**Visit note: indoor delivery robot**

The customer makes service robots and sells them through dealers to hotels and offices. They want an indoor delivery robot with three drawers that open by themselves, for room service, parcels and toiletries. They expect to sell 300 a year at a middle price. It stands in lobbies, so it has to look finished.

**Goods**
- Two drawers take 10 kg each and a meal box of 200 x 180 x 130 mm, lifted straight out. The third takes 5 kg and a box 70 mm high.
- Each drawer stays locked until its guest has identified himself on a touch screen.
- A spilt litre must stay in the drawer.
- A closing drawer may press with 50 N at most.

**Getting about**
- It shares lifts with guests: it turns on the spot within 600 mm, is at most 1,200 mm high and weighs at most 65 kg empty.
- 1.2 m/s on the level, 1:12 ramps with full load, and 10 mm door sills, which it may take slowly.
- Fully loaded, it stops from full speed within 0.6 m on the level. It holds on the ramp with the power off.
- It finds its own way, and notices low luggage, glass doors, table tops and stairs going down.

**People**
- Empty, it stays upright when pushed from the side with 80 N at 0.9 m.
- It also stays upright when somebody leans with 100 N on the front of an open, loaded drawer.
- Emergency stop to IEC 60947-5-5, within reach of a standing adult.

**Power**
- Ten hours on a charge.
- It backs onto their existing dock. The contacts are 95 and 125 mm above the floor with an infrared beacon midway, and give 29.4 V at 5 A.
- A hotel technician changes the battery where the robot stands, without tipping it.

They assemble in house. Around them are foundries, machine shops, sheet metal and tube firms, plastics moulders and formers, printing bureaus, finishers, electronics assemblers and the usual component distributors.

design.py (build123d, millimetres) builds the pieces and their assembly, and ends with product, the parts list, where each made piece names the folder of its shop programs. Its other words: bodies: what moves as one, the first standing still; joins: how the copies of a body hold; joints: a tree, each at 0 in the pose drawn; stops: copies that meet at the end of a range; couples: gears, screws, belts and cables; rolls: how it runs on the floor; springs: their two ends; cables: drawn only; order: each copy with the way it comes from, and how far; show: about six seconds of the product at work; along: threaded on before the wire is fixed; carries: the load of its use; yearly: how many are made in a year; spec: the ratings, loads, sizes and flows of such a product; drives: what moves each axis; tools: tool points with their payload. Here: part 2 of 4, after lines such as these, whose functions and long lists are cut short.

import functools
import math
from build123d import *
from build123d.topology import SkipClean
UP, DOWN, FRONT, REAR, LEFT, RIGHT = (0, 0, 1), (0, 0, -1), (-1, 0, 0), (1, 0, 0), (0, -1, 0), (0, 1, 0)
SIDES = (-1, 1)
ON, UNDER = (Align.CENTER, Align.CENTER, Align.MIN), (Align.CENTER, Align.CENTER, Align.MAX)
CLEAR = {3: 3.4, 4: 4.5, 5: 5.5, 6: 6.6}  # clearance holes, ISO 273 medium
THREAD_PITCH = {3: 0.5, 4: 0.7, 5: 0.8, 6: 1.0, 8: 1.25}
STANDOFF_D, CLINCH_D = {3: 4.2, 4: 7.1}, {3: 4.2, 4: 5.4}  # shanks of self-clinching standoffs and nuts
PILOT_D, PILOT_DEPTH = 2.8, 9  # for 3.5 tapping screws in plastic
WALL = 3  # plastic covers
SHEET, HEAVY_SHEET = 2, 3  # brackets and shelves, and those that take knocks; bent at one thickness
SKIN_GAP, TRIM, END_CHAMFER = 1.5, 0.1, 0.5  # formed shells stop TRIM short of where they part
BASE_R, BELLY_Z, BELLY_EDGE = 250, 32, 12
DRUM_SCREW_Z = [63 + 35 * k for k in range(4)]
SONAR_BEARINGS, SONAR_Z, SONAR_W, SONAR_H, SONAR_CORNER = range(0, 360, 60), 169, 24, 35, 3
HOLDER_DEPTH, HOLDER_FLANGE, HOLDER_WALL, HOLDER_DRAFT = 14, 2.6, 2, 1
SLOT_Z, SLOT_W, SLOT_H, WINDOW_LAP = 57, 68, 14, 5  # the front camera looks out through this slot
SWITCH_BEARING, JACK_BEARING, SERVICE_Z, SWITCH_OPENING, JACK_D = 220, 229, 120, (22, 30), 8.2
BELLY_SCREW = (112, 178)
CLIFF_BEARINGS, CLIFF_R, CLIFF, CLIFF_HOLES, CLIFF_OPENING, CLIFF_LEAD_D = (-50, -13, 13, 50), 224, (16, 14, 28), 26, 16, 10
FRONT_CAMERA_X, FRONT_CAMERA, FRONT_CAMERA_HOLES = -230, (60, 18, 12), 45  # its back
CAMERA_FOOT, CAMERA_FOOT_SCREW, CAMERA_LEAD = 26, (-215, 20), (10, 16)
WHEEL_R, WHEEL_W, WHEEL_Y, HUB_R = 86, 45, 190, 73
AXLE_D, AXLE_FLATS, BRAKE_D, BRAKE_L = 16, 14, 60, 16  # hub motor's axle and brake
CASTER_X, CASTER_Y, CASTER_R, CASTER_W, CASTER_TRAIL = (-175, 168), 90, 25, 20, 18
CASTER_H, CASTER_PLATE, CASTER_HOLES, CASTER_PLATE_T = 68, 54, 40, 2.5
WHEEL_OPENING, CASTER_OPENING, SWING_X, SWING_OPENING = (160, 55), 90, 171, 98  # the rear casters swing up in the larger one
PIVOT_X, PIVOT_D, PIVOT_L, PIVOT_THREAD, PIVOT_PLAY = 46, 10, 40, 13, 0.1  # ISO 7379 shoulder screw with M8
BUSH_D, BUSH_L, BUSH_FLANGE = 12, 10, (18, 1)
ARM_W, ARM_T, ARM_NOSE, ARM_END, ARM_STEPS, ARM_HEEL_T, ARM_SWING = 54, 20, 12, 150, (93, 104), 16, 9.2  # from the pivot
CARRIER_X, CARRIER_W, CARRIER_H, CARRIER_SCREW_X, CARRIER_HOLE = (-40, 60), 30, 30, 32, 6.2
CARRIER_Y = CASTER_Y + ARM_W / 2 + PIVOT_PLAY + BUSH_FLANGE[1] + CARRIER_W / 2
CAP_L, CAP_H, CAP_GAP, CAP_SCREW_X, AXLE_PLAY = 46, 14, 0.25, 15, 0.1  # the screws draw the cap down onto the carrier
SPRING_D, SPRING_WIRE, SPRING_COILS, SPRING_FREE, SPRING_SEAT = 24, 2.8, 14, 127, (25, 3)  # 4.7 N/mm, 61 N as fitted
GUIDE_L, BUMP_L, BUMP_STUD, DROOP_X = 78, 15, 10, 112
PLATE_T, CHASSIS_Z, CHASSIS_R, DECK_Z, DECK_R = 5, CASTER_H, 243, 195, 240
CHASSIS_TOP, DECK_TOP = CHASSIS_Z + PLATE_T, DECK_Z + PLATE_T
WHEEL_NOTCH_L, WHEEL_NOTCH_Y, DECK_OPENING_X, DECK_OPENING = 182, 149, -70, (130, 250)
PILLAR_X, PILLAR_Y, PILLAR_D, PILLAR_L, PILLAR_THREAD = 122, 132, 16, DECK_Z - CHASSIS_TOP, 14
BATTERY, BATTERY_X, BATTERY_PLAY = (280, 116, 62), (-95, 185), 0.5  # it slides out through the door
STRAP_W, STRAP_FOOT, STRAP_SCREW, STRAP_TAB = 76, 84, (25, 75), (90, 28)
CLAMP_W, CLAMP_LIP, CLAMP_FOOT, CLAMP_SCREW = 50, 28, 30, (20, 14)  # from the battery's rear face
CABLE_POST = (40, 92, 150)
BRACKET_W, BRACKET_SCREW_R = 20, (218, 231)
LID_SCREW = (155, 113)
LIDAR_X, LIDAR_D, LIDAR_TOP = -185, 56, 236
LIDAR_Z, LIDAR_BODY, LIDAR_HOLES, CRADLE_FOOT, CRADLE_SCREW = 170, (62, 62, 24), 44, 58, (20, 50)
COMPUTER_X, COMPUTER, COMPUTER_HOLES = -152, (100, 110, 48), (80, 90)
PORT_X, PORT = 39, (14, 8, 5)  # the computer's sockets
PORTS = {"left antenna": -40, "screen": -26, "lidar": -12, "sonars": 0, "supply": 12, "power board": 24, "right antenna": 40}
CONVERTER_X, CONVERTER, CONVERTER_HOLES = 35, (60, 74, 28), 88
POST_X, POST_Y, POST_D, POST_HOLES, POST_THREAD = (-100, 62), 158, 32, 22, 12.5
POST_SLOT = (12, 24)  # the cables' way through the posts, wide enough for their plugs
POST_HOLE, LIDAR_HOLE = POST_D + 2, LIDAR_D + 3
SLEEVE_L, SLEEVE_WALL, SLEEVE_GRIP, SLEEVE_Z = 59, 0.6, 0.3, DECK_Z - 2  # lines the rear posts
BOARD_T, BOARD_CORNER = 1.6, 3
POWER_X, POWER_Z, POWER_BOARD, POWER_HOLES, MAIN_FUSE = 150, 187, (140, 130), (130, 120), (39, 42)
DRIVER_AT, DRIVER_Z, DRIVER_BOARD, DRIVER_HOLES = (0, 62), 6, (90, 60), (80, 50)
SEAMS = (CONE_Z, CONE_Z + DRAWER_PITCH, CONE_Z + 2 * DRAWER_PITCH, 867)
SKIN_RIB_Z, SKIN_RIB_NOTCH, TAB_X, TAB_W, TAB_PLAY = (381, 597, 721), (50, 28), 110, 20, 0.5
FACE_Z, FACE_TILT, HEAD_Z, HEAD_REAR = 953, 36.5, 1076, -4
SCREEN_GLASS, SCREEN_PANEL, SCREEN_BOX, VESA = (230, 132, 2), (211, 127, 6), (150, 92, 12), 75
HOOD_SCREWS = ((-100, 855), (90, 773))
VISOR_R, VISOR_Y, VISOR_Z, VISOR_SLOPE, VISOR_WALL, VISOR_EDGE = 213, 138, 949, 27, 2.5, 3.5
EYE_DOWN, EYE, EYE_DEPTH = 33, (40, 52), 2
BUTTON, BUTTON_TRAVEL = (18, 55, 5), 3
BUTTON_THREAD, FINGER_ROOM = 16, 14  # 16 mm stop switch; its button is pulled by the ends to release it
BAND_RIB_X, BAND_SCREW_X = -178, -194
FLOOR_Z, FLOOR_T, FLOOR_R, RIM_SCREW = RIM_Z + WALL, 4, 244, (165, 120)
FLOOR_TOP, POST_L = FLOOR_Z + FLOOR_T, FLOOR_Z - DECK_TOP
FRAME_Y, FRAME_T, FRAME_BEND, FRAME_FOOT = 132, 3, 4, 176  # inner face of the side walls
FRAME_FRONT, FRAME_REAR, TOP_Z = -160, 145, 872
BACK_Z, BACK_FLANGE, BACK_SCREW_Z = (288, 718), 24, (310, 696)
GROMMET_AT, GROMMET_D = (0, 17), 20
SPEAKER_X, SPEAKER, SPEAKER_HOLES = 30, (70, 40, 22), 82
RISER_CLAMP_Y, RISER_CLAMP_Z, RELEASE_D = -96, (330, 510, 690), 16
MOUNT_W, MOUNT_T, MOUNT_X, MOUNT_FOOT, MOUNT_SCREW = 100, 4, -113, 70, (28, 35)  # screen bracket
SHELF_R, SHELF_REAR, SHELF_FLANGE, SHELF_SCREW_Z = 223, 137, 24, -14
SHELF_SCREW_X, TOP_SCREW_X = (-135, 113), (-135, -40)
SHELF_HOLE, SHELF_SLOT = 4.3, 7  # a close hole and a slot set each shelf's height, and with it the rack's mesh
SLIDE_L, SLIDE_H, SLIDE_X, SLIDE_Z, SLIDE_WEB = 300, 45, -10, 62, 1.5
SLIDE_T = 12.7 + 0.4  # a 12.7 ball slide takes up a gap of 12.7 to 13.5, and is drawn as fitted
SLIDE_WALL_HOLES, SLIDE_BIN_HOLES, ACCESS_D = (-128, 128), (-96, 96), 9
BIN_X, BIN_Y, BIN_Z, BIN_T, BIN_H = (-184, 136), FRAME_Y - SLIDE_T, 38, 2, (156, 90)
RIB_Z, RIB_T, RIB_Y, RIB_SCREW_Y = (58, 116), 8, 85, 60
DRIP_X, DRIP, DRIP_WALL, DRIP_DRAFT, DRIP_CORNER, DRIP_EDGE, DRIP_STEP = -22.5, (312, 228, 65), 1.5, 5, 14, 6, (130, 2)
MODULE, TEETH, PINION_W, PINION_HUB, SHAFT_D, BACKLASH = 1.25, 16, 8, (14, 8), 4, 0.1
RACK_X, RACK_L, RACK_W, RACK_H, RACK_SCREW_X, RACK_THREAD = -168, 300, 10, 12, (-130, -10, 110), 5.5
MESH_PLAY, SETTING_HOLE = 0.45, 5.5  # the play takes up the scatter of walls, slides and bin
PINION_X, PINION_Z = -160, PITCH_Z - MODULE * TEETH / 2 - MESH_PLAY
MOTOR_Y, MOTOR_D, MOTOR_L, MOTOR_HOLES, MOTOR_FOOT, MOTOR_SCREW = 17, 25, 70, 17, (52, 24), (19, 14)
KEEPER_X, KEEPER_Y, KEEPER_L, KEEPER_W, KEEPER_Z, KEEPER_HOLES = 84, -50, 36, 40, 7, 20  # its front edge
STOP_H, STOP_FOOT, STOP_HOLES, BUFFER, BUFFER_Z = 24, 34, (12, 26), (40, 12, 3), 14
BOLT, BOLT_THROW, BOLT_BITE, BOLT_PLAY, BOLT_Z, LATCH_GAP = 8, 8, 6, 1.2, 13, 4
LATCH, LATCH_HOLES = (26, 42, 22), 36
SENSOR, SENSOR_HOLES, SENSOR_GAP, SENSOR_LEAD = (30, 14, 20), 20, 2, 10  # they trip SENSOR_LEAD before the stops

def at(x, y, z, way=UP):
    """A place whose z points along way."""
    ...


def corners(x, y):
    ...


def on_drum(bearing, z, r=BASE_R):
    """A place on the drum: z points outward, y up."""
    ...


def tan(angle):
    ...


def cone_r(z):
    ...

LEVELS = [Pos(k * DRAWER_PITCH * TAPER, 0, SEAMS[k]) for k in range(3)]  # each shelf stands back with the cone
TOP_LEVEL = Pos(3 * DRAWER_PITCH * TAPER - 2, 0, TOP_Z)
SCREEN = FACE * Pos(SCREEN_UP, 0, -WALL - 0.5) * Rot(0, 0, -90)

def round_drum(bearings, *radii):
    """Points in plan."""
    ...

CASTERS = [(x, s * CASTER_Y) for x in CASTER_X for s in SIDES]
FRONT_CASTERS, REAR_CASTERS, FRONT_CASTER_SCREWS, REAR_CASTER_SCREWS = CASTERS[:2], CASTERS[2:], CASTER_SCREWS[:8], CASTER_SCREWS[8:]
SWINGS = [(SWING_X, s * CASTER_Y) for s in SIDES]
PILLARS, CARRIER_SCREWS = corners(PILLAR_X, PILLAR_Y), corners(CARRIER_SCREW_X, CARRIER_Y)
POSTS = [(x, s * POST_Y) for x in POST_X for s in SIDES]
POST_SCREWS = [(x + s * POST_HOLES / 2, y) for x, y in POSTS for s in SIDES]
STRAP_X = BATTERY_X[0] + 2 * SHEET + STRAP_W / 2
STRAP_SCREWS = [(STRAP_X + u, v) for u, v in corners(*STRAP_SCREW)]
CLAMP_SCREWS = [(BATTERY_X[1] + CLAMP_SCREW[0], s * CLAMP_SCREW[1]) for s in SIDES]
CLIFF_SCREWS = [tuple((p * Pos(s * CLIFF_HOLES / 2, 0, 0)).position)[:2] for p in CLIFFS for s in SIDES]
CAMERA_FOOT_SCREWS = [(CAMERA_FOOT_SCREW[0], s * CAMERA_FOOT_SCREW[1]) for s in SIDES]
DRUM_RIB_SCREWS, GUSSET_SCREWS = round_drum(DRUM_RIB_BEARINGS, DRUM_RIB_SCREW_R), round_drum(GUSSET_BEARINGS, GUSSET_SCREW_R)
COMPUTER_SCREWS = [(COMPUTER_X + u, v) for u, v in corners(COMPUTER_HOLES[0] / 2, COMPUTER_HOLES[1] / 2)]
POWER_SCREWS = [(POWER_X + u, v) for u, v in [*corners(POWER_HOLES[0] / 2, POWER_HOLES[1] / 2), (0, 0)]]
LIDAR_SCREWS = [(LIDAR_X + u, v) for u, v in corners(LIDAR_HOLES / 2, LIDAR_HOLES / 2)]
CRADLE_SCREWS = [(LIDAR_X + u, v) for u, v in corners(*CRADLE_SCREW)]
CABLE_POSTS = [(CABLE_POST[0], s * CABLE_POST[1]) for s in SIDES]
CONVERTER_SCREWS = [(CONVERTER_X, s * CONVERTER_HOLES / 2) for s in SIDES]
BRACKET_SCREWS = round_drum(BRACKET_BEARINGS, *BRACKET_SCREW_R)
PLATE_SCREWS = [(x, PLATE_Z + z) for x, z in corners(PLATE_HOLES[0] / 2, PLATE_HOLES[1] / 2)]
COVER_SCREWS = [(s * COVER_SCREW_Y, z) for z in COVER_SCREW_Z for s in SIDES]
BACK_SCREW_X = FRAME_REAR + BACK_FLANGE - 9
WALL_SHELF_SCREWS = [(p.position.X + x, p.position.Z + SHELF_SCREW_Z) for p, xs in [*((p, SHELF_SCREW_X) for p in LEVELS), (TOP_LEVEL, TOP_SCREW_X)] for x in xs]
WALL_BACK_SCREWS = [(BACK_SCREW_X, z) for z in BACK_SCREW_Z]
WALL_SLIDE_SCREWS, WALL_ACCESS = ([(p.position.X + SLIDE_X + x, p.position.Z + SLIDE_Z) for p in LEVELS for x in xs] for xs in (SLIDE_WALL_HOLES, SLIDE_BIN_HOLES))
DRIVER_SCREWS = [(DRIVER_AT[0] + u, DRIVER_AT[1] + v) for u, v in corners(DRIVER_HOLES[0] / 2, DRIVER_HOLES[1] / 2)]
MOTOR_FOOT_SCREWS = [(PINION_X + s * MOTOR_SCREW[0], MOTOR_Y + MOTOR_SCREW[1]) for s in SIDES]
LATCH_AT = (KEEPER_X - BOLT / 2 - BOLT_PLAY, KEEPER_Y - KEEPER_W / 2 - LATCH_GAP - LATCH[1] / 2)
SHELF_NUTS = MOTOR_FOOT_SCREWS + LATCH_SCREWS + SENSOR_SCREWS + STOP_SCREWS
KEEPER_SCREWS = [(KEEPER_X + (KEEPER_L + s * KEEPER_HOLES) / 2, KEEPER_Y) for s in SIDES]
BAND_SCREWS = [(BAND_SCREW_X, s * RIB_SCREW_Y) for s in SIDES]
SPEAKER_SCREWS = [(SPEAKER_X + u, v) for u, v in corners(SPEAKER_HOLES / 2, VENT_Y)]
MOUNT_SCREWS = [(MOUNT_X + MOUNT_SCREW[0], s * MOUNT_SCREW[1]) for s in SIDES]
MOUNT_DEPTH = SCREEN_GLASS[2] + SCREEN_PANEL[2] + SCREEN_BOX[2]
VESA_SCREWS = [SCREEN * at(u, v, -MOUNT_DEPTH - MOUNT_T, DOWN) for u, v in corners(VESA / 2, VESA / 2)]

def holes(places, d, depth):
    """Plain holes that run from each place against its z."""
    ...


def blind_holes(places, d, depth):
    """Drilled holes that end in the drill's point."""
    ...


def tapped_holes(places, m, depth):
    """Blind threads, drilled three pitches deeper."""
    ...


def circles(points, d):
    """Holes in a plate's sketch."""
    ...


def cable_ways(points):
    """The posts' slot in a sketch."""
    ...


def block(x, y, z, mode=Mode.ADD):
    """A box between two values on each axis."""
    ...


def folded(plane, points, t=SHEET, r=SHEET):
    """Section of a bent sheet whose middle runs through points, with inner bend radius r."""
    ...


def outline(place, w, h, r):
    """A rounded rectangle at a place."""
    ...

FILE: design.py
# ---------------------------------------------------------------- base frame


def make_chassis_plate():
    with BuildPart() as plate:
        with BuildSketch() as shape:
            Circle(CHASSIS_R)
            with Locations(*((0, s * CHASSIS_R) for s in SIDES)):
                Rectangle(WHEEL_NOTCH_L, 2 * (CHASSIS_R - WHEEL_NOTCH_Y), mode=Mode.SUBTRACT)
            for x, y in SWINGS:  # the rear casters rise through these notches
                SlotCenterPoint((2 * x, 2 * y), (x, y), SWING_OPENING, mode=Mode.SUBTRACT)
            fillet(shape.vertices().filter_by(lambda v: math.hypot(v.X, v.Y) > CHASSIS_R - 1 and v.Y or abs(v.Y) == WHEEL_NOTCH_Y), 6)
            circles(PILLARS, CLEAR[6])
            circles(CARRIER_SCREWS, CARRIER_HOLE)
            circles(FRONT_CASTER_SCREWS, 5)
            circles(STRAP_SCREWS + CLAMP_SCREWS + DRUM_RIB_SCREWS + CAMERA_FOOT_SCREWS + corners(*BELLY_SCREW), 4)
            circles(COMPUTER_SCREWS, 5.2)
            circles(CLIFF_SCREWS, 3)
            circles(round_drum(CLIFF_BEARINGS, CLIFF_R), CLIFF_LEAD_D)
            with Locations((CAMERA_FOOT_SCREW[0], 0)):
                RectangleRounded(*CAMERA_LEAD, 4, mode=Mode.SUBTRACT)
        extrude(amount=PLATE_T)
    return plate.part


def make_deck():
    with BuildPart() as deck:
        with BuildSketch():
            Circle(DECK_R)
            circles(PILLARS + REAR_CASTERS, CLEAR[6])
            circles(POST_SCREWS, CLEAR[5])
            cable_ways(POSTS)
            circles(BRACKET_SCREWS, 5.2)
            circles(CRADLE_SCREWS + CONVERTER_SCREWS + CABLE_POSTS, 4)
            circles(corners(*LID_SCREW), STANDOFF_D[4])
            circles(POWER_SCREWS, STANDOFF_D[3])
            circles([(LIDAR_X, 0)], LIDAR_HOLE)
            with Locations((DECK_OPENING_X, 0)):  # a hand reaches the computer's sockets through here
                RectangleRounded(*DECK_OPENING, 40, mode=Mode.SUBTRACT)
        extrude(amount=PLATE_T)
    return deck.part


def rod(length):
    """Round bar with M6 in both ends."""
    with BuildPart() as part:
        Cylinder(PILLAR_D / 2, length, align=ON)
        chamfer(part.edges().filter_by(GeomType.CIRCLE), END_CHAMFER)
        tapped_holes([at(0, 0, length), at(0, 0, 0, DOWN)], 6, PILLAR_THREAD)
    return part.part


def make_pillar():
    return rod(PILLAR_L)


POST_TAPS = [at(s * POST_HOLES / 2, 0, z, way) for s in SIDES for z, way in ((POST_L, UP), (0, DOWN))]


def make_post():
    """Hollow post across the lidar's slot; the rear pair carries the cables."""
    with BuildPart() as post:
        with BuildSketch():
            Circle(POST_D / 2)
            cable_ways([(0, 0)])
        extrude(amount=POST_L)
        chamfer(post.edges().filter_by(GeomType.CIRCLE).group_by(SortBy.RADIUS)[-1], END_CHAMFER)
        tapped_holes(POST_TAPS, 5, POST_THREAD)
    return post.part


def make_drum_bracket():
    t = HEAVY_SHEET
    y, z = math.sqrt((BASE_R - WALL) ** 2 - (BRACKET_W / 2) ** 2) - t / 2, DECK_Z - t / 2
    with BuildPart() as bracket:
        extrude(folded(Plane.YZ, [(BRACKET_SCREW_R[0] - 8, z), (y, z), (y, DRUM_SCREW_Z[0] - 10)], t, t), BRACKET_W / 2, both=True)
        holes([at(0, v, DECK_Z) for v in BRACKET_SCREW_R], 4, t)
        holes([at(0, y + t / 2, v, RIGHT) for v in DRUM_SCREW_Z], 3, t)
    return bracket.part


def hat(length, inner_y, foot_y, foot_z, crown_z, screws):
    """Hat section: the undersides of its feet lie on foot_z, that of its crown on crown_z."""
    y, z, crown = inner_y + SHEET / 2, foot_z + SHEET / 2, crown_z + SHEET / 2
    with BuildPart() as part:
        extrude(folded(Plane.YZ, [(-foot_y, z), (-y, z), (-y, crown), (y, crown), (y, z), (foot_y, z)]), length / 2, both=True)
        holes([at(u, v, foot_z + SHEET) for u, v in screws], CLEAR[4], SHEET)
    return part.part


BATTERY_TOP = CHASSIS_TOP + BATTERY[2]


def make_battery_strap():
    """The battery slides in under it, as far as the tab at its front."""
    x, z = BATTERY_X[0] - STRAP_X - SHEET / 2, BATTERY_TOP + BATTERY_PLAY + SHEET / 2
    with BuildPart() as strap:
        add(hat(STRAP_W, BATTERY[1] / 2 + BATTERY_PLAY, STRAP_FOOT, CHASSIS_TOP, BATTERY_TOP + BATTERY_PLAY, corners(*STRAP_SCREW)))
        extrude(folded(Plane.XZ, [(x, z - STRAP_TAB[1]), (x, z), (0, z)]), STRAP_TAB[0] / 2, both=True)
    return strap.part


PAD, PAD_SQUEEZED = (20, CLAMP_W - 4, 6), 4  # foam between clamp and battery


def make_battery_clamp():
    """Its thumb screws draw the lip down on the battery."""
    x, low, high = BATTERY_X[1] + BATTERY_PLAY + SHEET / 2, CHASSIS_TOP + SHEET / 2, BATTERY_TOP + PAD_SQUEEZED + SHEET / 2
    with BuildPart() as clamp:
        extrude(folded(Plane.XZ, [(BATTERY_X[1] - CLAMP_LIP, high), (x, high), (x, low), (BATTERY_X[1] + CLAMP_FOOT, low)]), CLAMP_W / 2, both=True)
        holes([at(u, v, CHASSIS_TOP + SHEET) for u, v in CLAMP_SCREWS], CLEAR[4], SHEET)
    return clamp.part


FRONT_CAMERA_SCREWS = [at(FRONT_CAMERA_X + SHEET, s * FRONT_CAMERA_HOLES / 2, SLOT_Z, REAR) for s in SIDES]


def make_camera_bracket():
    x, z, foot = FRONT_CAMERA_X + SHEET / 2, CHASSIS_Z - SHEET / 2, SLOT_Z - FRONT_CAMERA[1] / 2
    with BuildPart() as bracket:
        extrude(folded(Plane.XZ, [(x, foot), (x, z), (FRONT_CAMERA_X + CAMERA_FOOT, z)]), FRONT_CAMERA[0] / 2, both=True)
        holes(FRONT_CAMERA_SCREWS, CLEAR[3], SHEET)
        holes([at(u, v, CHASSIS_Z) for u, v in CAMERA_FOOT_SCREWS], CLEAR[4], SHEET)
        block((FRONT_CAMERA_X, FRONT_CAMERA_X + SHEET), (-CAMERA_LEAD[1] / 2, CAMERA_LEAD[1] / 2), (foot, SLOT_Z + 2), Mode.SUBTRACT)  # for the camera's plug
        extrude(outline(Pos(CAMERA_FOOT_SCREW[0], 0, CHASSIS_Z), *(side + 4 for side in CAMERA_LEAD), 4), -SHEET, mode=Mode.SUBTRACT)  # its edge stands back from the lead
    return bracket.part


def make_lidar_cradle():
    with BuildPart() as cradle:
        add(hat(LIDAR_BODY[0], LIDAR_BODY[1] / 2 + 3, CRADLE_FOOT, DECK_Z - SHEET, LIDAR_Z - SHEET, corners(*CRADLE_SCREW)))
        holes([at(x - LIDAR_X, y, LIDAR_Z) for x, y in LIDAR_SCREWS], CLEAR[3], SHEET)
    return cradle.part


# ---------------------------------------------------------------- running gear

CARRIER_FOOT, CARRIER_THREAD, CARRIER_STEP = CHASSIS_TOP - WHEEL_R, 15, CAP_L / 2 + 0.5
CARRIER_TAPS = [at(s * x, 0, CARRIER_FOOT, DOWN) for s in SIDES for x in (CAP_SCREW_X, CARRIER_SCREW_X)]


def lead_ins(places, d):
    with Locations(*places):
        Cone(d / 2 - END_CHAMFER, d / 2 + END_CHAMFER, 2 * END_CHAMFER, align=UNDER, mode=Mode.SUBTRACT)


def make_wheel_carrier():
    """Holds the hub motor's axle, and behind it the caster arm's pivot; about the wheel's axis."""
    flanks = [at(PIVOT_X, s * CARRIER_W / 2, 0, (0, s, 0)) for s in SIDES]
    with BuildPart() as carrier:
        block(CARRIER_X, (-CARRIER_W / 2, CARRIER_W / 2), (CARRIER_FOOT, CARRIER_FOOT + CARRIER_H))
        block((CARRIER_X[0], CARRIER_STEP), (-CARRIER_W, CARRIER_W), (0, CARRIER_H), Mode.SUBTRACT)
        Box(AXLE_D + AXLE_PLAY, CARRIER_W, AXLE_FLATS, mode=Mode.SUBTRACT)  # seat for the axle's flat
        tapped_holes(CARRIER_TAPS, 6, CARRIER_THREAD)
        holes(flanks[:1], BUSH_D, CARRIER_W)
        lead_ins(flanks, BUSH_D)
    return carrier.part


def make_axle_cap():
    with BuildPart() as cap:
        with Locations((0, 0, -CAP_GAP)):
            Box(CAP_L, CARRIER_W, CAP_H, align=UNDER)
        Box(AXLE_D + AXLE_PLAY, CARRIER_W, AXLE_FLATS, mode=Mode.SUBTRACT)
        holes([at(s * CAP_SCREW_X, 0, 0) for s in SIDES], CLEAR[6], 2 * CAP_H)
    return cap.part


ARM_L, ARM_HEEL = CASTER_X[1] - PIVOT_X, CASTER_H - WHEEL_R
ARM_PILOT = PIVOT_L - CARRIER_W - 2 * (BUSH_FLANGE[1] + PIVOT_PLAY)  # the screw's shoulder goes so deep into the arm
ARM_THREAD, ARM_CASTER_THREAD = ARM_PILOT + PIVOT_THREAD + 2, 11
ARM_TAPS = [(ARM_L + u, v) for u, v in corners(CASTER_HOLES / 2, CASTER_HOLES / 2)]


def make_caster_arm():
    """Trailing arm, about its pivot; it takes the shoulder screw from either side."""
    top, low, high = ARM_T / 2, ARM_HEEL, ARM_HEEL + ARM_HEEL_T
    flanks = [at(0, s * ARM_W / 2, 0, (0, s, 0)) for s in SIDES]
    with BuildPart() as arm:
        with BuildSketch(Plane.XZ):
            Polygon((-ARM_NOSE, -top), (ARM_STEPS[0], -top), (ARM_STEPS[0], low), (ARM_END, low), (ARM_END, high), (ARM_STEPS[1], high), (ARM_STEPS[1], top),
                    (-ARM_NOSE, top), align=None)
        extrude(amount=ARM_W / 2, both=True)
        holes([at(ARM_L, 0, high)], *SPRING_SEAT)
        tapped_holes([at(x, y, low, DOWN) for x, y in ARM_TAPS], 5, ARM_CASTER_THREAD)
        holes(flanks[:1], 8 - THREAD_PITCH[8], ARM_W)
        holes(flanks, 8, ARM_THREAD)
        holes(flanks, PIVOT_D, ARM_PILOT)
        lead_ins(flanks, PIVOT_D)
    return arm.part


def make_spring_guide():
    """Hangs from the deck inside the spring, and carries the bump stop."""
    return rod(GUIDE_L)


SPRING_Z = CASTER_H + ARM_HEEL_T - SPRING_SEAT[1]
SPRING_L = DECK_Z - SPRING_Z


def tube(d, bore, length):
    with BuildPart() as part:
        Cylinder(d / 2, length, align=ON)
        Hole(bore / 2)
    return part.part


def make_wheel_spring():
    return tube(SPRING_D, SPRING_D - 2 * SPRING_WIRE, SPRING_L)


# ---------------------------------------------------------------- cabinet frame


def make_cabinet_floor():
    with BuildPart() as floor:
        with BuildSketch():
            Circle(FLOOR_R)
            circles(POST_SCREWS, CLEAR[5])
            cable_ways(POSTS)
            circles(corners(*RIM_SCREW), 4)
            circles(GUSSET_SCREWS, CLEAR[4])
        extrude(amount=FLOOR_T)
    return floor.part


def side_wall(side):
    y, z = FRAME_Y + FRAME_T / 2, FLOOR_TOP + FRAME_T / 2
    lug_x, lug_z = FRAME_REAR + BACK_FLANGE - 2, (BACK_Z[0], BACK_Z[1] + 6)
    outside = lambda points: [at(u, side * (FRAME_Y + FRAME_T), v, (0, side, 0)) for u, v in points]
    with BuildPart() as wall:
        extrude(folded(Plane.YZ.offset(FRAME_FRONT), [(side * FRAME_FOOT, z), (side * y, z), (side * y, TOP_Z)], FRAME_T, FRAME_BEND), FRAME_REAR - FRAME_FRONT, dir=REAR)
        block((FRAME_REAR, lug_x), (side * FRAME_Y, side * (FRAME_Y + FRAME_T)), lug_z)  # lug for the back wall
        fillet(wall.edges().filter_by(Axis.Y).filter_by(lambda e: e.center().Z > lug_z[0] - 1), 3)
        holes(outside(WALL_SLIDE_SCREWS + PLATE_SCREWS), CLINCH_D[4], FRAME_T)
        holes(outside(WALL_SHELF_SCREWS[6:] + WALL_BACK_SCREWS), SETTING_HOLE, FRAME_T)
        holes(outside(WALL_SHELF_SCREWS[:6:2]), SHELF_HOLE, FRAME_T)
        holes(outside(WALL_ACCESS), ACCESS_D, FRAME_T)  # a driver reaches the bins' screws through these
        with BuildSketch(Plane.XZ.offset(-side * y)):
            with Locations(*WALL_SHELF_SCREWS[1:6:2]):
                SlotOverall(SHELF_SLOT, SHELF_HOLE)
            with Locations(*((s * TAB_X, v + RIB_T / 2) for s in SIDES for v in SKIN_RIB_Z)):
                RectangleRounded(TAB_W + TAB_PLAY, RIB_T + TAB_PLAY, 0.5)
        extrude(amount=FRAME_T / 2, both=True, mode=Mode.SUBTRACT)
        holes(outside(HOOD_SCREWS), STANDOFF_D[4], FRAME_T)
        if side > 0:
            holes(outside((p.position.X + GROMMET_AT[0], p.position.Z + GROMMET_AT[1]) for p in LEVELS), GROMMET_D, FRAME_T)
        else:  # with the left skin off, the latches are released by hand through these
            holes(outside((p.position.X + LATCH_AT[0], p.position.Z + BOLT_Z) for p in LEVELS), RELEASE_D, FRAME_T)
        holes([at(u, v, z + FRAME_T / 2) for u, v in POST_SCREWS if v * side > 0], 6, FRAME_T)
        with BuildSketch(Plane.XY.offset(FLOOR_TOP)), Locations((POST_X[1], side * POST_Y)):
            SlotOverall(POST_SLOT[1], POST_SLOT[0], rotation=90)
        extrude(amount=FRAME_T, mode=Mode.SUBTRACT)
    return wall.part


def make_left_wall():
    return side_wall(-1)


def make_right_wall():
    return side_wall(1)


def make_back_wall():
    x, y = FRAME_REAR + SHEET / 2, FRAME_Y - SHEET / 2
    with BuildPart() as wall:
        extrude(folded(Plane.XY.offset(BACK_Z[0]), [(FRAME_REAR + BACK_FLANGE, -y), (x, -y), (x, y), (FRAME_REAR + BACK_FLANGE, y)]), BACK_Z[1] - BACK_Z[0], dir=UP)
        holes([at(BACK_SCREW_X, s * FRAME_Y, z, (0, s, 0)) for s in SIDES for z in BACK_SCREW_Z], CLINCH_D[4], SHEET)
        holes([at(FRAME_REAR + SHEET, v, z, REAR) for v, z in COVER_SCREWS], CLINCH_D[4], SHEET)
    return wall.part


def tray(screws_x):
    """A shelf with a round front edge and two flanges that hang down along the side walls."""
    y, nose = FRAME_Y - SHEET / 2, FRAME_Y - 3 * SHEET
    with BuildPart() as part:
        extrude(folded(Plane.YZ.offset(FRAME_FRONT), [(-y, -SHELF_FLANGE), (-y, -SHEET / 2), (y, -SHEET / 2), (y, -SHELF_FLANGE)]), SHELF_REAR - FRAME_FRONT, dir=REAR)
        with BuildSketch():
            Circle(SHELF_R)
            with Locations((FRAME_FRONT, 0)):
                Rectangle(SHELF_R, 2 * nose, align=(Align.MAX, Align.CENTER), mode=Mode.INTERSECT)
        extrude(amount=-SHEET)
        holes([at(x, s * FRAME_Y, SHELF_SCREW_Z, (0, s, 0)) for s in SIDES for x in screws_x], CLINCH_D[4], SHEET)
    return part.part


def make_shelf():
    with BuildPart() as shelf:
        add(tray(SHELF_SCREW_X))
        holes([at(x, y, 0) for x, y in SHELF_NUTS], CLINCH_D[3], SHEET)
        holes([at(x, y, 0) for x, y in DRIVER_SCREWS], STANDOFF_D[3], SHEET)
    return shelf.part


def make_top_plate():
    with BuildPart() as plate:
        add(tray(TOP_SCREW_X))
        for points, d in ((SPEAKER_SCREWS, CLINCH_D[3]), (MOUNT_SCREWS, CLINCH_D[4]), (BAND_SCREWS, CLEAR[4])):
            holes([at(x - TOP_LEVEL.position.X, y, 0) for x, y in points], d, SHEET)
    return plate.part


def make_band_rib():
    """Bonded behind the front band and screwed to the top plate from below."""
    r = cone_r(TOP_Z + RIB_T) - WALL
    with BuildPart() as rib:
        with BuildSketch():
            Circle(r)
            with Locations((BAND_RIB_X, 0)):
                Rectangle(r, 2 * RIB_Y, align=(Align.MAX, Align.CENTER), mode=Mode.INTERSECT)
            circles(BAND_SCREWS, PILOT_D)
        extrude(amount=RIB_T)
    return rib.part


def make_screen_bracket():
    t = MOUNT_T
    low, high = ((SCREEN * Pos(0, v, -MOUNT_DEPTH - t / 2)).position for v in (0, VESA / 2 + 9))
    knee, z = low.Z - (low.X - MOUNT_X) / tan(FACE_TILT), TOP_Z + t / 2
    with BuildPart() as bracket:
        extrude(folded(Plane.XZ, [(MOUNT_X + MOUNT_FOOT, z), (MOUNT_X, z), (MOUNT_X, knee), (high.X, high.Z)], t, 1.5 * t), MOUNT_W / 2, both=True)
        holes(VESA_SCREWS, CLEAR[4], t)
        holes([at(x, y, TOP_Z + t) for x, y in MOUNT_SCREWS], SETTING_HOLE, t)
    return bracket.part


# ---------------------------------------------------------------- drawer

BIN_NUTS = [at(SLIDE_X + x, s * (BIN_Y - BIN_T), SLIDE_Z, (0, -s, 0)) for s in SIDES for x in SLIDE_BIN_HOLES]
BIN_FRONT_SCREWS = [at(BIN_X[0] + BIN_T, s * RIB_SCREW_Y, z, REAR) for z in RIB_Z for s in SIDES]
BIN_FLOOR_SCREWS = [at(x, y, BIN_Z + BIN_T) for x, y in [(x, 0) for x in RACK_SCREW_X] + KEEPER_SCREWS]


def bin_of(height):
    """Four walls folded up from the floor, with a relief in each corner."""
    t, (x0, x1), z, top = BIN_T, BIN_X, BIN_Z + BIN_T / 2, BIN_Z + height
    relief, y = 2 * t + 1.5, BIN_Y - t / 2
    with BuildPart() as box:
        extrude(folded(Plane.YZ.offset(x0 + relief), [(-y, top), (-y, z), (y, z), (y, top)], t, t), x1 - x0 - 2 * relief, dir=REAR)
        extrude(folded(Plane.XZ, [(x0 + t / 2, top), (x0 + t / 2, z), (x1 - t / 2, z), (x1 - t / 2, top)], t, t), BIN_Y - relief, both=True)
        for s in SIDES:
            block((x0, x1), (s * BIN_Y, s * (BIN_Y - t)), (BIN_Z + relief + 1, top))
        for x in (x0, x1 - t):
            block((x, x + t), (t + 0.4 - BIN_Y, BIN_Y - t - 0.4), (BIN_Z + relief + 1, top))
        holes(BIN_NUTS, CLINCH_D[4], t)
        holes(BIN_FRONT_SCREWS, CLEAR[4], t)
        holes(BIN_FLOOR_SCREWS, CLEAR[3], t)
    return box.part


def make_deep_bin():
    return bin_of(BIN_H[0])


def make_shallow_bin():
    return bin_of(BIN_H[1])


def drip_room(w=0):
    """The drip tray as a solid, w inside its skin, running on past its rim. A step in its floor clears the bin's screws."""
    foot = DRIP[2] * tan(DRIP_DRAFT) + w
    with BuildPart() as room:
        extrude(outline(Pos(0, 0, w), DRIP[0] - 2 * foot, DRIP[1] - 2 * foot, DRIP_CORNER - foot), DRIP[2] + 12, taper=-DRIP_DRAFT)
        fillet(room.edges().group_by(Axis.Z)[0], DRIP_EDGE - w)
        with BuildSketch(Plane.YZ), Locations((0, w)):
            Trapezoid(DRIP_STEP[0] + w / 2, DRIP_STEP[1], 30, align=(Align.CENTER, Align.MIN))
        extrude(amount=DRIP[0], both=True, mode=Mode.SUBTRACT)
    return room.part


def make_drip_tray():
    """Lies in the bin, holds a spilt litre beside a meal box even on a 1:12 ramp, and lifts out to be washed."""
    with BuildPart() as drip:
        add(drip_room())
        split(bisect_by=Plane.XY.offset(DRIP[2]), keep=Keep.BOTTOM)
        add(drip_room(DRIP_WALL), mode=Mode.SUBTRACT)
    return drip.part


RIB_PILOTS = [at(0, s * RIB_SCREW_Y, 0, REAR) for s in SIDES]


def front_rib(z):
    """Rib that is bonded behind a drawer front, about the middle of the edge that the bin is screwed to."""
    r = cone_r(SEAMS[2] + z + RIB_T / 2) - WALL
    with BuildPart() as rib:
        with BuildSketch():
            with Locations((-BIN_X[0] - LEVELS[2].position.X, 0)):
                Circle(r)
            Rectangle(r, 2 * RIB_Y, align=(Align.MAX, Align.CENTER), mode=Mode.INTERSECT)
        extrude(amount=RIB_T / 2, both=True)
        blind_holes(RIB_PILOTS, PILOT_D, PILOT_DEPTH)
    return rib.part


def make_lower_rib():
    return front_rib(RIB_Z[0])


def make_upper_rib():
    return front_rib(RIB_Z[1])


RACK_TAPS = [at(x - PINION_X, 0, RACK_H - MODULE) for x in RACK_SCREW_X]

def make_rack():
    """Module 1.25, 20 degrees; about the point of its pitch line where the pinion meshes."""
    pitch, x0 = math.pi * MODULE, RACK_X - PINION_X
    half = lambda z: (pitch + BACKLASH) / 4 - z * tan(20)
    with BuildPart() as rack:
        block((x0, x0 + RACK_L), (-RACK_W / 2, RACK_W / 2), (-MODULE, RACK_H - MODULE))
        with BuildSketch(Plane.XZ):
            with Locations(*((k * pitch, 0) for k in range(math.floor(x0 / pitch), math.ceil((x0 + RACK_L) / pitch) + 1))):
                Polygon(*((s * half(z), z) for s, z in ((-1, -MODULE), (1, -MODULE), (1, 1.25 * MODULE), (-1, 1.25 * MODULE))), align=None)
        extrude(amount=RACK_W, both=True, mode=Mode.SUBTRACT)
        tapped_holes(RACK_TAPS, 3, RACK_THREAD)
    return rack.part


SET_SCREW = at(PINION_HUB[0] / 2, 0, (PINION_W + PINION_HUB[1]) / 2, REAR)


def make_pinion():
    """Module 1.25, 16 involute teeth, with a set screw in its hub."""
    pitch_r = MODULE * TEETH / 2
    base_r, root_r, tip_r = pitch_r * math.cos(math.radians(20)), pitch_r - 1.25 * MODULE, pitch_r + MODULE
    involute = lambda r: math.sqrt(max((r / base_r) ** 2 - 1, 0)) - math.acos(min(base_r / r, 1))
    half = lambda r: (math.pi * MODULE - BACKLASH) / 4 / pitch_r + involute(pitch_r) - involute(r)
    flank = lambda s, r: (r * math.cos(half(r)), s * r * math.sin(half(r)))
    with BuildSketch() as tooth:
        with BuildLine():
            for s in SIDES:
                ThreePointArc(*(flank(s, r) for r in (base_r, pitch_r + 0.2 * MODULE, tip_r)))
            ThreePointArc(flank(-1, tip_r), (tip_r, 0), flank(1, tip_r))
            Polyline(flank(1, base_r), flank(1, root_r - 1), flank(-1, root_r - 1), flank(-1, base_r))
        make_face()
    with BuildPart() as pinion:
        with BuildSketch():
            Circle(root_r)
            with PolarLocations(0, TEETH):
                add(tooth.sketch)
        extrude(amount=PINION_W / 2, both=True)
        Cylinder(PINION_HUB[0] / 2, PINION_W / 2 + PINION_HUB[1], align=ON)
        Hole(SHAFT_D / 2)
        holes([SET_SCREW], 3, PINION_HUB[0] / 2)
    return pinion.part


def make_motor_bracket():
    y = MOTOR_Y - SHEET / 2
    with BuildPart() as bracket:
        extrude(folded(Plane.YZ.offset(PINION_X), [(y, PINION_Z + MOTOR_D / 2), (y, SHEET / 2), (MOTOR_Y + MOTOR_FOOT[1], SHEET / 2)]), MOTOR_FOOT[0] / 2, both=True)
        holes([at(PINION_X, MOTOR_Y, PINION_Z, RIGHT)], 7.3, SHEET)
        holes([at(PINION_X + s * MOTOR_HOLES / 2, MOTOR_Y, PINION_Z, RIGHT) for s in SIDES], CLEAR[3], SHEET)
        holes([at(x, v, SHEET) for x, v in MOTOR_FOOT_SCREWS], CLEAR[3], SHEET)
    return bracket.part


def make_keeper():
    """Steel channel under the bin: the bolt stands before its left leg, the sensors see its right one, and the buffers meet both."""
    t = HEAVY_SHEET
    y, z = (KEEPER_W - t) / 2, BIN_Z - t / 2
    with BuildPart() as keeper:
        extrude(folded(Plane.YZ.offset(KEEPER_X), [(KEEPER_Y - y, KEEPER_Z), (KEEPER_Y - y, z), (KEEPER_Y + y, z), (KEEPER_Y + y, KEEPER_Z)], t, t), KEEPER_L, dir=REAR)
        holes([at(u, v, BIN_Z) for u, v in KEEPER_SCREWS], 3, t)
    return keeper.part


def make_end_stop():
    """Steel angle behind a buffer; its foot lies under the keeper's way."""
    t = HEAVY_SHEET
    with BuildPart() as stop:
        extrude(folded(Plane.XZ, [(t / 2, STOP_H), (t / 2, t / 2), (-STOP_FOOT, t / 2)], t, t), KEEPER_W / 2, both=True)
        holes([at(-u, 0, t) for u in STOP_HOLES], CLEAR[3], t)
    return stop.part


def board(size, pattern):
    with BuildPart() as part:
        with BuildSketch():
            RectangleRounded(*size, BOARD_CORNER)
            circles(corners(pattern[0] / 2, pattern[1] / 2), 3.2)
        extrude(amount=BOARD_T)
    return part.part


def make_power_board():
    with BuildPart() as power:
        add(board(POWER_BOARD, POWER_HOLES))
        holes([at(0, 0, BOARD_T)], 3.2, BOARD_T)
        holes([at(*MAIN_FUSE, BOARD_T)], 2.4, BOARD_T)  # the fuse holder's peg
    return power.part


def make_drawer_board():
    return board(DRIVER_BOARD, DRIVER_HOLES)


# ---------------------------------------------------------------- bought units


def turned(*points):
    """A solid of revolution through (radius, z) points."""
    with BuildPart() as part:
        with BuildSketch(Plane.XZ):
            Polygon(*points, align=None)
        revolve(axis=Axis.Z)
    return part.part


def thread(d, place, depth, male=False, pitch=None):
    """A thread that runs from a place against its z."""
    return {"male": male, "d": d, "pitch": pitch or THREAD_PITCH[d], "from": list(place.position), "to": list((place * Pos(0, 0, -depth)).position)}


AXLE_END = CARRIER_Y - CARRIER_W / 2 - WHEEL_Y  # the hub motor lies along z, which points outward


def make_hub_stator():
    shoulder, brake = AXLE_END + CARRIER_W, -WHEEL_W / 2 - 0.5
    with BuildPart() as stator:
        add(turned((4, AXLE_END), (AXLE_D / 2, AXLE_END), (AXLE_D / 2, shoulder), (12.5, shoulder), (12.5, brake - BRAKE_L), (BRAKE_D / 2, brake - BRAKE_L),
                   (BRAKE_D / 2, brake), (12.5, brake), (12.5, -13), (58, -13), (58, 13), (10, 13), (10, 19), (0, 19), (0, AXLE_END + 20), (4, AXLE_END + 20)))
        for s in SIDES:
            block((-AXLE_D, AXLE_D), (s * AXLE_FLATS / 2, s * AXLE_D), (AXLE_END, shoulder), Mode.SUBTRACT)
    return stator.part


def make_hub_rotor():
    w = WHEEL_W / 2
    return turned((12.55, -w), (HUB_R, -w), (HUB_R, w - 2), (HUB_R - 10, w), (0, w), (0, 19.3), (10.05, 19.3), (10.05, 13.3), (20, 13.3), (24, 17), (58.6, 17), (58.6, -17),
                  (24, -17), (20, -13.3), (12.55, -13.3))


def tyre(r, bore_r, width, crown):
    with BuildPart() as part:
        Cylinder(r, width)
        fillet(part.edges().filter_by(GeomType.CIRCLE), crown)
        Hole(bore_r)
    return part.part


def make_drive_tyre():
    return tyre(WHEEL_R, HUB_R, WHEEL_W - 4, 12.5)


CASTER_RACE_Z, CASTER_HUB_R = 59, 17  # casters stand on the floor, about their swivel


def make_caster_plate():
    with BuildPart() as plate:
        with BuildSketch(Plane.XY.offset(CASTER_H)):
            RectangleRounded(CASTER_PLATE, CASTER_PLATE, 6)
            circles(corners(CASTER_HOLES / 2, CASTER_HOLES / 2), 6)
        extrude(amount=-CASTER_PLATE_T)
        add(turned((0, CASTER_RACE_Z - 5), (9, CASTER_RACE_Z - 5), (9, CASTER_RACE_Z - 3.1), (5, CASTER_RACE_Z - 3.1), (5, CASTER_RACE_Z), (18, CASTER_RACE_Z),
                   (18, CASTER_H - 1), (0, CASTER_H - 1)))
    return plate.part


def make_caster_fork():
    y, top = CASTER_W / 2 + 1, CASTER_RACE_Z - 0.05
    with BuildPart() as fork:
        with BuildSketch(Plane.XZ):
            Polygon((-16, top), (-16, top - 8), (CASTER_TRAIL - 5, CASTER_R - 6), (CASTER_TRAIL + 7, CASTER_R - 6), (CASTER_TRAIL + 7, CASTER_R + 6), (18, top), align=None)
        extrude(amount=y + 2, both=True)
        block((-CASTER_H, CASTER_H), (-y, y), (0, top - 3), Mode.SUBTRACT)
        holes([at(0, 0, top)], 10.1, 3)
        with Locations(at(CASTER_TRAIL, 0, CASTER_R, RIGHT)):
            Cylinder(3, 2 * y + 2)
    return fork.part


def make_caster_hub():
    w = CASTER_W / 2
    return turned((3.05, -w - 0.9), (6, -w - 0.9), (6, 1 - w), (CASTER_HUB_R, 1 - w), (CASTER_HUB_R, w - 1), (6, w - 1), (6, w + 0.9), (3.05, w + 0.9))


def make_caster_tyre():
    return tyre(CASTER_R, CASTER_HUB_R, CASTER_W - 2, 7.5)


def make_pivot_bush():
    d, t = BUSH_FLANGE
    return turned((PIVOT_D / 2 + 0.02, t - BUSH_L), (BUSH_D / 2 + 0.02, t - BUSH_L), (BUSH_D / 2 + 0.02, 0), (d / 2, 0), (d / 2, t), (PIVOT_D / 2 + 0.02, t))


def make_pivot_screw():
    r, tip = PIVOT_D / 2 - 0.015, -PIVOT_L - PIVOT_THREAD
    with BuildPart() as part:
        add(turned((0, tip), (3.2, tip), (4, tip + 0.8), (4, -PIVOT_L), (r, -PIVOT_L), (r, 0), (8, 0), (8, 7), (0, 7)))
        with BuildSketch(Plane.XY.offset(7)):
            RegularPolygon(2.5, 6, major_radius=False)
        extrude(amount=-4, mode=Mode.SUBTRACT)
    return part.part


def make_bump_stop():
    return turned((0, -BUMP_STUD), (3, -BUMP_STUD), (3, 0), (PILLAR_D / 2, 0), (PILLAR_D / 2, BUMP_L), (0, BUMP_L))


THUMB_L = 8


def make_thumb_screw():
    return turned((0, -THUMB_L), (2, -THUMB_L), (2, 0), (4, 0), (4, 6), (8, 6), (8, 9.5), (0, 9.5))


def make_battery():
    with BuildPart() as battery:
        Box(*BATTERY, align=ON)
        fillet(battery.edges(), 3)
    return battery.part


COMPUTER_TAPS = [at(x - COMPUTER_X, y, 0, DOWN) for x, y in COMPUTER_SCREWS]


def make_computer():
    with BuildPart() as computer:
        extrude(outline(Pos(), *COMPUTER[:2], 4), COMPUTER[2])
        with Locations(Pos(-24, 0, COMPUTER[2])), GridLocations(1, 8, 1, 12):  # cooling fins; the sockets stand behind them
            Box(COMPUTER[0], 5, 9, align=UNDER, mode=Mode.SUBTRACT)
        with Locations(*((PORT_X, y, COMPUTER[2]) for y in PORTS.values())):
            Box(*PORT, align=UNDER, mode=Mode.SUBTRACT)
        holes(COMPUTER_TAPS, 4, 8)
    return computer.part


def eared(size, spacing, hole, ear_t):
    """A cased unit with a mounting ear at each end along x."""
    with BuildPart() as unit:
        extrude(outline(Pos(), *size[:2], 2), size[2])
        extrude(outline(Pos(), spacing + 2.5 * hole, 3.5 * hole, hole), ear_t)
        holes([at(s * spacing / 2, 0, ear_t) for s in SIDES], hole, ear_t)
    return unit.part


def make_converter():
    return eared((CONVERTER[1], CONVERTER[0], CONVERTER[2]), CONVERTER_HOLES, CLEAR[4], 3)


def make_cliff_sensor():
    return eared(CLIFF, CLIFF_HOLES, CLEAR[3], 3)


FRONT_CAMERA_TAPS = [at(s * FRONT_CAMERA_HOLES / 2, 0, 0, DOWN) for s in SIDES]


def make_front_camera():
    with BuildPart() as camera:
        extrude(outline(Pos(), *FRONT_CAMERA[:2], 4), FRONT_CAMERA[2])
        holes(FRONT_CAMERA_TAPS, 3, 6)
    return camera.part


def make_speaker():
    with BuildPart() as speaker:
        add(eared(SPEAKER, SPEAKER_HOLES, CLEAR[3], 3))
        with BuildSketch(Plane.XY.offset(SPEAKER[2])):
            SlotOverall(SPEAKER[0] - 10, SPEAKER[1] - 8)
        extrude(amount=-3, mode=Mode.SUBTRACT)
    return speaker.part


LIDAR_TAPS = [at(x - LIDAR_X, y, 0, DOWN) for x, y in LIDAR_SCREWS]


def make_lidar():
    with BuildPart() as lidar:
        Cylinder(LIDAR_D / 2, LIDAR_TOP - LIDAR_Z, align=ON)
        fillet(lidar.edges().sort_by(Axis.Z)[-1], 3)
        extrude(outline(Pos(), *LIDAR_BODY[:2], 4), LIDAR_BODY[2])
        holes(LIDAR_TAPS, 3, 7)
    return lidar.part


SONAR_BACK = HOLDER_DEPTH + 3


def make_sonar():
    with BuildPart() as sonar:
        extrude(outline(Pos(0, 0, -HOLDER_DEPTH), SONAR_W, SONAR_H, SONAR_CORNER), HOLDER_DEPTH - 0.5)
        extrude(outline(Pos(0, 0, -HOLDER_DEPTH), SONAR_W + 4, SONAR_H + 4, SONAR_CORNER + 2), HOLDER_DEPTH - SONAR_BACK)
    return sonar.part


def flat_unit(w, h, t, r=1):
    with BuildPart() as unit:
        extrude(outline(Pos(), w, h, r), -t)
    return unit.part


LAMP_FEED = 215


def make_lamp_strip():
    with BuildPart() as strip:
        with BuildSketch(Plane.XZ.rotated((0, 0, LAMP_FEED - 181))):
            with Locations((DECK_R, DECK_Z + 0.5)):
                Rectangle(2, 8, align=Align.MIN)
        revolve(axis=Axis.Z, revolution_arc=358)
    return strip.part


def make_main_switch():
    w, h = SWITCH_OPENING
    with BuildPart() as switch:
        extrude(outline(Pos(), w + 3, h + 3, 1.5), 2)
        extrude(outline(Pos(), w - 0.2, h - 0.2, 1), -20)
        with BuildSketch(Plane.YZ):
            Polygon((3 - h / 2, 2), (h / 2 - 3, 2), (h / 2 - 3, 6), (0, 3), (3 - h / 2, 3), align=None)  # rocker
            for s in SIDES:  # spring tongues
                Polygon(*[(s * (h / 2 - 1), -WALL - 0.1), (s * (h / 2 - 1), -9), (s * (h / 2 - 0.1), -9), (s * (h / 2 + 0.5), -WALL - 0.1)][::s], align=None)
        extrude(amount=w / 2 - 4, both=True)
    return switch.part


def make_jack():
    return turned((0, -13), (3.25, -13), (3.25, -8), (4, -8), (4, 0), (5, 0), (5, 2), (2.8, 2), (2.8, -6), (1, -6), (1, 1), (0, 1))


SCREEN_TAPS = [at(u, v, -MOUNT_DEPTH, DOWN) for u, v in corners(VESA / 2, VESA / 2)]


def make_touch_screen():
    with BuildPart() as screen:
        extrude(outline(Pos(), *SCREEN_GLASS[:2], 10), -SCREEN_GLASS[2])
        extrude(outline(Pos(), *SCREEN_PANEL[:2], 1), -SCREEN_GLASS[2] - SCREEN_PANEL[2])
        extrude(outline(Pos(), *SCREEN_BOX[:2], 4), -MOUNT_DEPTH)
        holes(SCREEN_TAPS, 4, 7)
    return screen.part


CAMERA = (EYE[0] + 1, EYE[1] + 24, 6)


def make_depth_camera():
    with BuildPart() as camera:
        extrude(outline(Pos(0, 0, -VISOR_WALL), *CAMERA[:2], 6), -CAMERA[2])
        extrude(outline(Pos(0, 0, -VISOR_WALL), EYE[0] - 1.6, EYE[1] - 0.6, 2), VISOR_WALL - EYE_DEPTH)
    return camera.part


STOP_BODY_L = 26  # the stop switch stands on the crown's lens


def make_stop_switch():
    r = BUTTON_THREAD / 2
    return turned((0, -STOP_BODY_L), (r - 1, -STOP_BODY_L), (r - 1, -16), (r, -16), (r, 0), (r + 1.5, 0), (r + 1.5, 1), (3.05, 1), (3.05, -5), (4.1, -5),
                  (4.1, -7 - BUTTON_TRAVEL - 0.5), (0, -7 - BUTTON_TRAVEL - 0.5))


def make_stop_button():
    with BuildPart() as button:
        extrude(outline(Pos(0, 0, 1 + BUTTON_TRAVEL), *BUTTON[:2], 3), BUTTON[2])
        fillet(button.edges().group_by(Axis.Z)[-1], 1.5)
        for s in SIDES:  # lips for the finger tips
            block((-BUTTON[0], BUTTON[0]), (s * (BUTTON[1] / 2 - 4), s * BUTTON[1]), (0, 1 + BUTTON_TRAVEL + BUTTON[2] / 2), Mode.SUBTRACT)
        add(turned((0, -7), (4, -7), (4, -5), (3, -5), (3, 2 + BUTTON_TRAVEL), (0, 2 + BUTTON_TRAVEL)))
    return button.part


def make_lamp():
    with BuildPart() as lamp:
        add(turned((0, 0), (1.9, 0), (1.9, 1), (1.5, 1), (1.5, 3.66), (0, 3.66)))
        with Locations((0, 0, 3.66)):
            Sphere(1.5)
        with GridLocations(2.5, 1, 2, 1):
            Box(0.5, 0.5, 4, align=UNDER)
    return lamp.part


def slide_member(half):
    """A member of a ball slide, through half of its section; z points from the wall to the bin."""
    with BuildSketch(Plane.YZ) as section:
        Polygon(*half, *((-u, v) for u, v in reversed(half)), align=None)
    return section.sketch


SLIDE_BIN_SCREWS = [at(x, 0, SLIDE_T - SLIDE_WEB, DOWN) for x in SLIDE_BIN_HOLES]


def make_slide_rail():
    h = SLIDE_H / 2
    with BuildPart() as rail:
        extrude(slide_member([(h - 4, SLIDE_WEB), (h - 4, 4.5), (h - 1.5, 4.5), (h - 1.5, 9.8), (h - 4, 9.8), (h - 4, 11), (h, 11), (h, 0)]), SLIDE_L / 2, both=True)
        holes([at(x, 0, SLIDE_WEB) for x in SLIDE_WALL_HOLES], CLEAR[4], SLIDE_WEB)
        holes([at(x, 0, SLIDE_WEB) for x in SLIDE_BIN_HOLES], ACCESS_D, SLIDE_WEB)
    return rail.part


def make_slide_runner():
    h = SLIDE_H / 2 - 0.05
    with BuildPart() as runner:
        extrude(slide_member([(h - 1.5, 4.55), (h - 1.5, 9.75), (h - 4.5, 9.75), (h - 4.5, SLIDE_T)]), SLIDE_L / 2, both=True)
        holes(SLIDE_BIN_SCREWS, CLEAR[4], SLIDE_WEB)
        holes([at(x, 0, SLIDE_T - SLIDE_WEB) for x in SLIDE_BIN_HOLES], ACCESS_D, SLIDE_T)
        holes([at(x, 0, SLIDE_T) for x in SLIDE_WALL_HOLES], 10, SLIDE_T)  # the wall's screws are reached through these
    return runner.part


MOTOR_TAPS, SHAFT_FLAT = [at(s * MOTOR_HOLES / 2, 0, 0) for s in SIDES], 1.5  # 25 mm gearmotor: its face is z = 0


def make_gearmotor():
    r = MOTOR_D / 2
    with BuildPart() as motor:
        add(turned((0, -MOTOR_L), (r - 1, -MOTOR_L), (r - 1, 12 - MOTOR_L), (r - 0.3, 12 - MOTOR_L), (r - 0.3, -23), (r, -23), (r, 0), (3.5, 0), (3.5, 2.5), (2.03, 2.5),
                   (2.03, -4), (3.1, -4), (3.1, -6.1), (0, -6.1)))
        holes(MOTOR_TAPS, 3, 6)
    return motor.part


def make_gearmotor_shaft():
    r, end = SHAFT_D / 2 - 0.01, MOTOR_Y + 3
    with BuildPart() as shaft:
        add(turned((0, -6), (3, -6), (3, -4.1), (r, -4.1), (r, end - 0.3), (r - 0.3, end), (0, end)))
        block((SHAFT_FLAT, SHAFT_D), (-SHAFT_D, SHAFT_D), (5, end), Mode.SUBTRACT)
    return shaft.part


BOLT_TIP = LATCH[1] / 2 + LATCH_GAP + BOLT_BITE


def make_latch_body():
    with BuildPart() as body:
        add(eared(LATCH, LATCH_HOLES, CLEAR[3], 1.5))
        with Locations((0, LATCH[1] / 2, BOLT_Z)):
            Box(BOLT + 0.1, 2 * (20 + BOLT_THROW), BOLT + 0.1, mode=Mode.SUBTRACT)
        block((-6, 6), (LATCH[1] / 2 - 20 - BOLT_THROW, LATCH[1] / 2 - 18), (BOLT_Z - 6, BOLT_Z + 6), Mode.SUBTRACT)
    return body.part


def make_latch_bolt():
    with BuildPart() as bolt:
        block((-BOLT / 2, BOLT / 2), (LATCH[1] / 2 - 20, BOLT_TIP), (BOLT_Z - BOLT / 2, BOLT_Z + BOLT / 2))
        chamfer(bolt.edges().filter_by(Axis.Z).group_by(Axis.Y)[-1].sort_by(Axis.X)[0], BOLT - 0.5)  # a drawer that is pushed shut rides over this
        block((-5.9, 5.9), (LATCH[1] / 2 - 20, LATCH[1] / 2 - 18), (BOLT_Z - 5.9, BOLT_Z + 5.9))
    return bolt.part


SENSOR_SEAT = 3


def make_end_switch():
    with BuildPart() as switch:
        extrude(outline(Pos(), *SENSOR[:2], 2), SENSOR_SEAT)
        extrude(outline(Pos(), SENSOR_HOLES - 8, SENSOR[1], 1), SENSOR[2])
        holes([at(s * SENSOR_HOLES / 2, 0, SENSOR_SEAT) for s in SIDES], CLEAR[3], SENSOR_SEAT)
    return switch.part


def make_cable_post():
    height = DECK_Z - CABLE_POST[2]
    with BuildPart() as post:
        add(turned((0, -PLATE_T), (2, -PLATE_T), (2, 0), (5, 0), (5, 4), (3.5, 6), (3.5, height - 3), (0, height - 3)))
        with Locations(at(0, 0, height, REAR)):
            Cylinder(5.5, 8)
            Cylinder(3.6, 8, mode=Mode.SUBTRACT)
    return post.part


def make_cable_sleeve():
    w, length = (side + SLEEVE_GRIP for side in POST_SLOT)
    with BuildPart() as sleeve:
        with BuildSketch():
            SlotOverall(length, w, rotation=90)
            SlotOverall(length - 2 * SLEEVE_WALL, w - 2 * SLEEVE_WALL, rotation=90, mode=Mode.SUBTRACT)
        extrude(amount=SLEEVE_L)
    return sleeve.part


def make_cable_clamp():
    with BuildPart() as clamp:
        extrude(outline(Pos(), 26, 14, 2), 0.8)
        block((-11.5, 12.5), (-4, 4), (0, 8.7))
        block((-10.3, 11.3), (-4, 4), (0.8, 7.2), Mode.SUBTRACT)
    return clamp.part


def make_grommet():
    r = GROMMET_D / 2
    return turned((r - 2.5, -2), (r, -2), (r + 1, 0), (r, 0), (r, FRAME_T), (r + 2.5, FRAME_T), (r + 2.5, FRAME_T + 2), (r - 2.5, FRAME_T + 2))


# ---------------------------------------------------------------- standard parts

HEADS = {  # diameter, height, key
    ("ISO7380", 3): (5.7, 1.65, 2), ("ISO7380", 4): (7.6, 2.2, 2.5), ("ISO7380", 5): (9.5, 2.75, 3), ("ISO7380", 6): (10.5, 3.3, 4),
    ("ISO4762", 5): (8.5, 5, 4), ("ISO4762", 6): (10, 6, 5), ("TAPPING", 3.5): (6.6, 2.9, 2.5)}


@functools.cache
def screw(name):
    kind, size = name.split()
    d, length = map(float, size.lstrip("M").split("x"))
    head, height, key = HEADS[kind, d]
    crown = [(head / 2, 0.15 * height), (0.45 * head, 0.4 * height), (0.2 * head + 0.1, height)] if kind == "ISO7380" else [(head / 2, 0.6 * height), (0.4 * head, height)]
    with BuildPart() as part:
        add(turned((0, -length), (0.38 * d, -length), (d / 2, 0.12 * d - length), (d / 2, 0), (head / 2, 0), *crown, (0, height)))
        with BuildSketch(Plane.XY.offset(height)):
            RegularPolygon(key / 2, 6, major_radius=False)
        extrude(amount=-0.55 * height, mode=Mode.SUBTRACT)
    return part.part


def nut(d, flats, height):
    with BuildPart() as part:
        with BuildSketch():
            RegularPolygon(flats / 2, 6, major_radius=False, rotation=30)
            Circle(d / 2, mode=Mode.SUBTRACT)
        extrude(amount=height)
    return part.part


def clinch_nut(m):
    d, height = {3: (6.3, 1.5), 4: (7.9, 2)}[m]
    return turned((m / 2, -0.9), (CLINCH_D[m] / 2, -0.9), (CLINCH_D[m] / 2, 0), (d / 2, 0), (d / 2, height), (m / 2, height))


STUD_L, SPACER_THREAD = 6, 10


def spacer(length):
    """Hexagon spacer M4, with a stud below z = 0."""
    with BuildPart() as part:
        with BuildSketch():
            RegularPolygon(3.5, 6, major_radius=False)
        extrude(amount=length)
        Cylinder(2, STUD_L, align=UNDER)
        holes([at(0, 0, length)], 4, SPACER_THREAD)
    return part.part


# ---------------------------------------------------------------- where the copies stand

DRAWERS = ("lower", "middle", "upper")
HANDS = ("left", "right")
WHEELS = [Plane((0, s * WHEEL_Y, WHEEL_R), x_dir=REAR, z_dir=(0, s, 0)).location for s in SIDES]
CARRIERS = [Pos(0, s * CARRIER_Y, WHEEL_R) for s in SIDES]
CAPS = [p * Rot(180, 0, 0) for p in CARRIERS]
ARMS = [Pos(PIVOT_X, s * CASTER_Y, WHEEL_R) for s in SIDES]
BUSHES = [p * at(PIVOT_X, s * CARRIER_W / 2, 0, (0, s, 0)) for p in CARRIERS for s in SIDES]
PIVOTS = [p * at(0, s * (ARM_W / 2 - ARM_PILOT + PIVOT_L), 0, (0, s, 0)) for p, s in zip(ARMS, SIDES)]
SWIVELS = [Pos(x, y, 0) * Rot(0, 0, 180 * (x > 0)) for x, y in CASTERS]
CASTER_WHEELS = [p * at(CASTER_TRAIL, 0, CASTER_R, RIGHT) for p in SWIVELS]
SONARS = [on_drum(b, SONAR_Z, BASE_R - WALL) for b in SONAR_BEARINGS]
ANTENNA, DOCK_SENSOR = (36, 9, 1), (30, 16, 10)
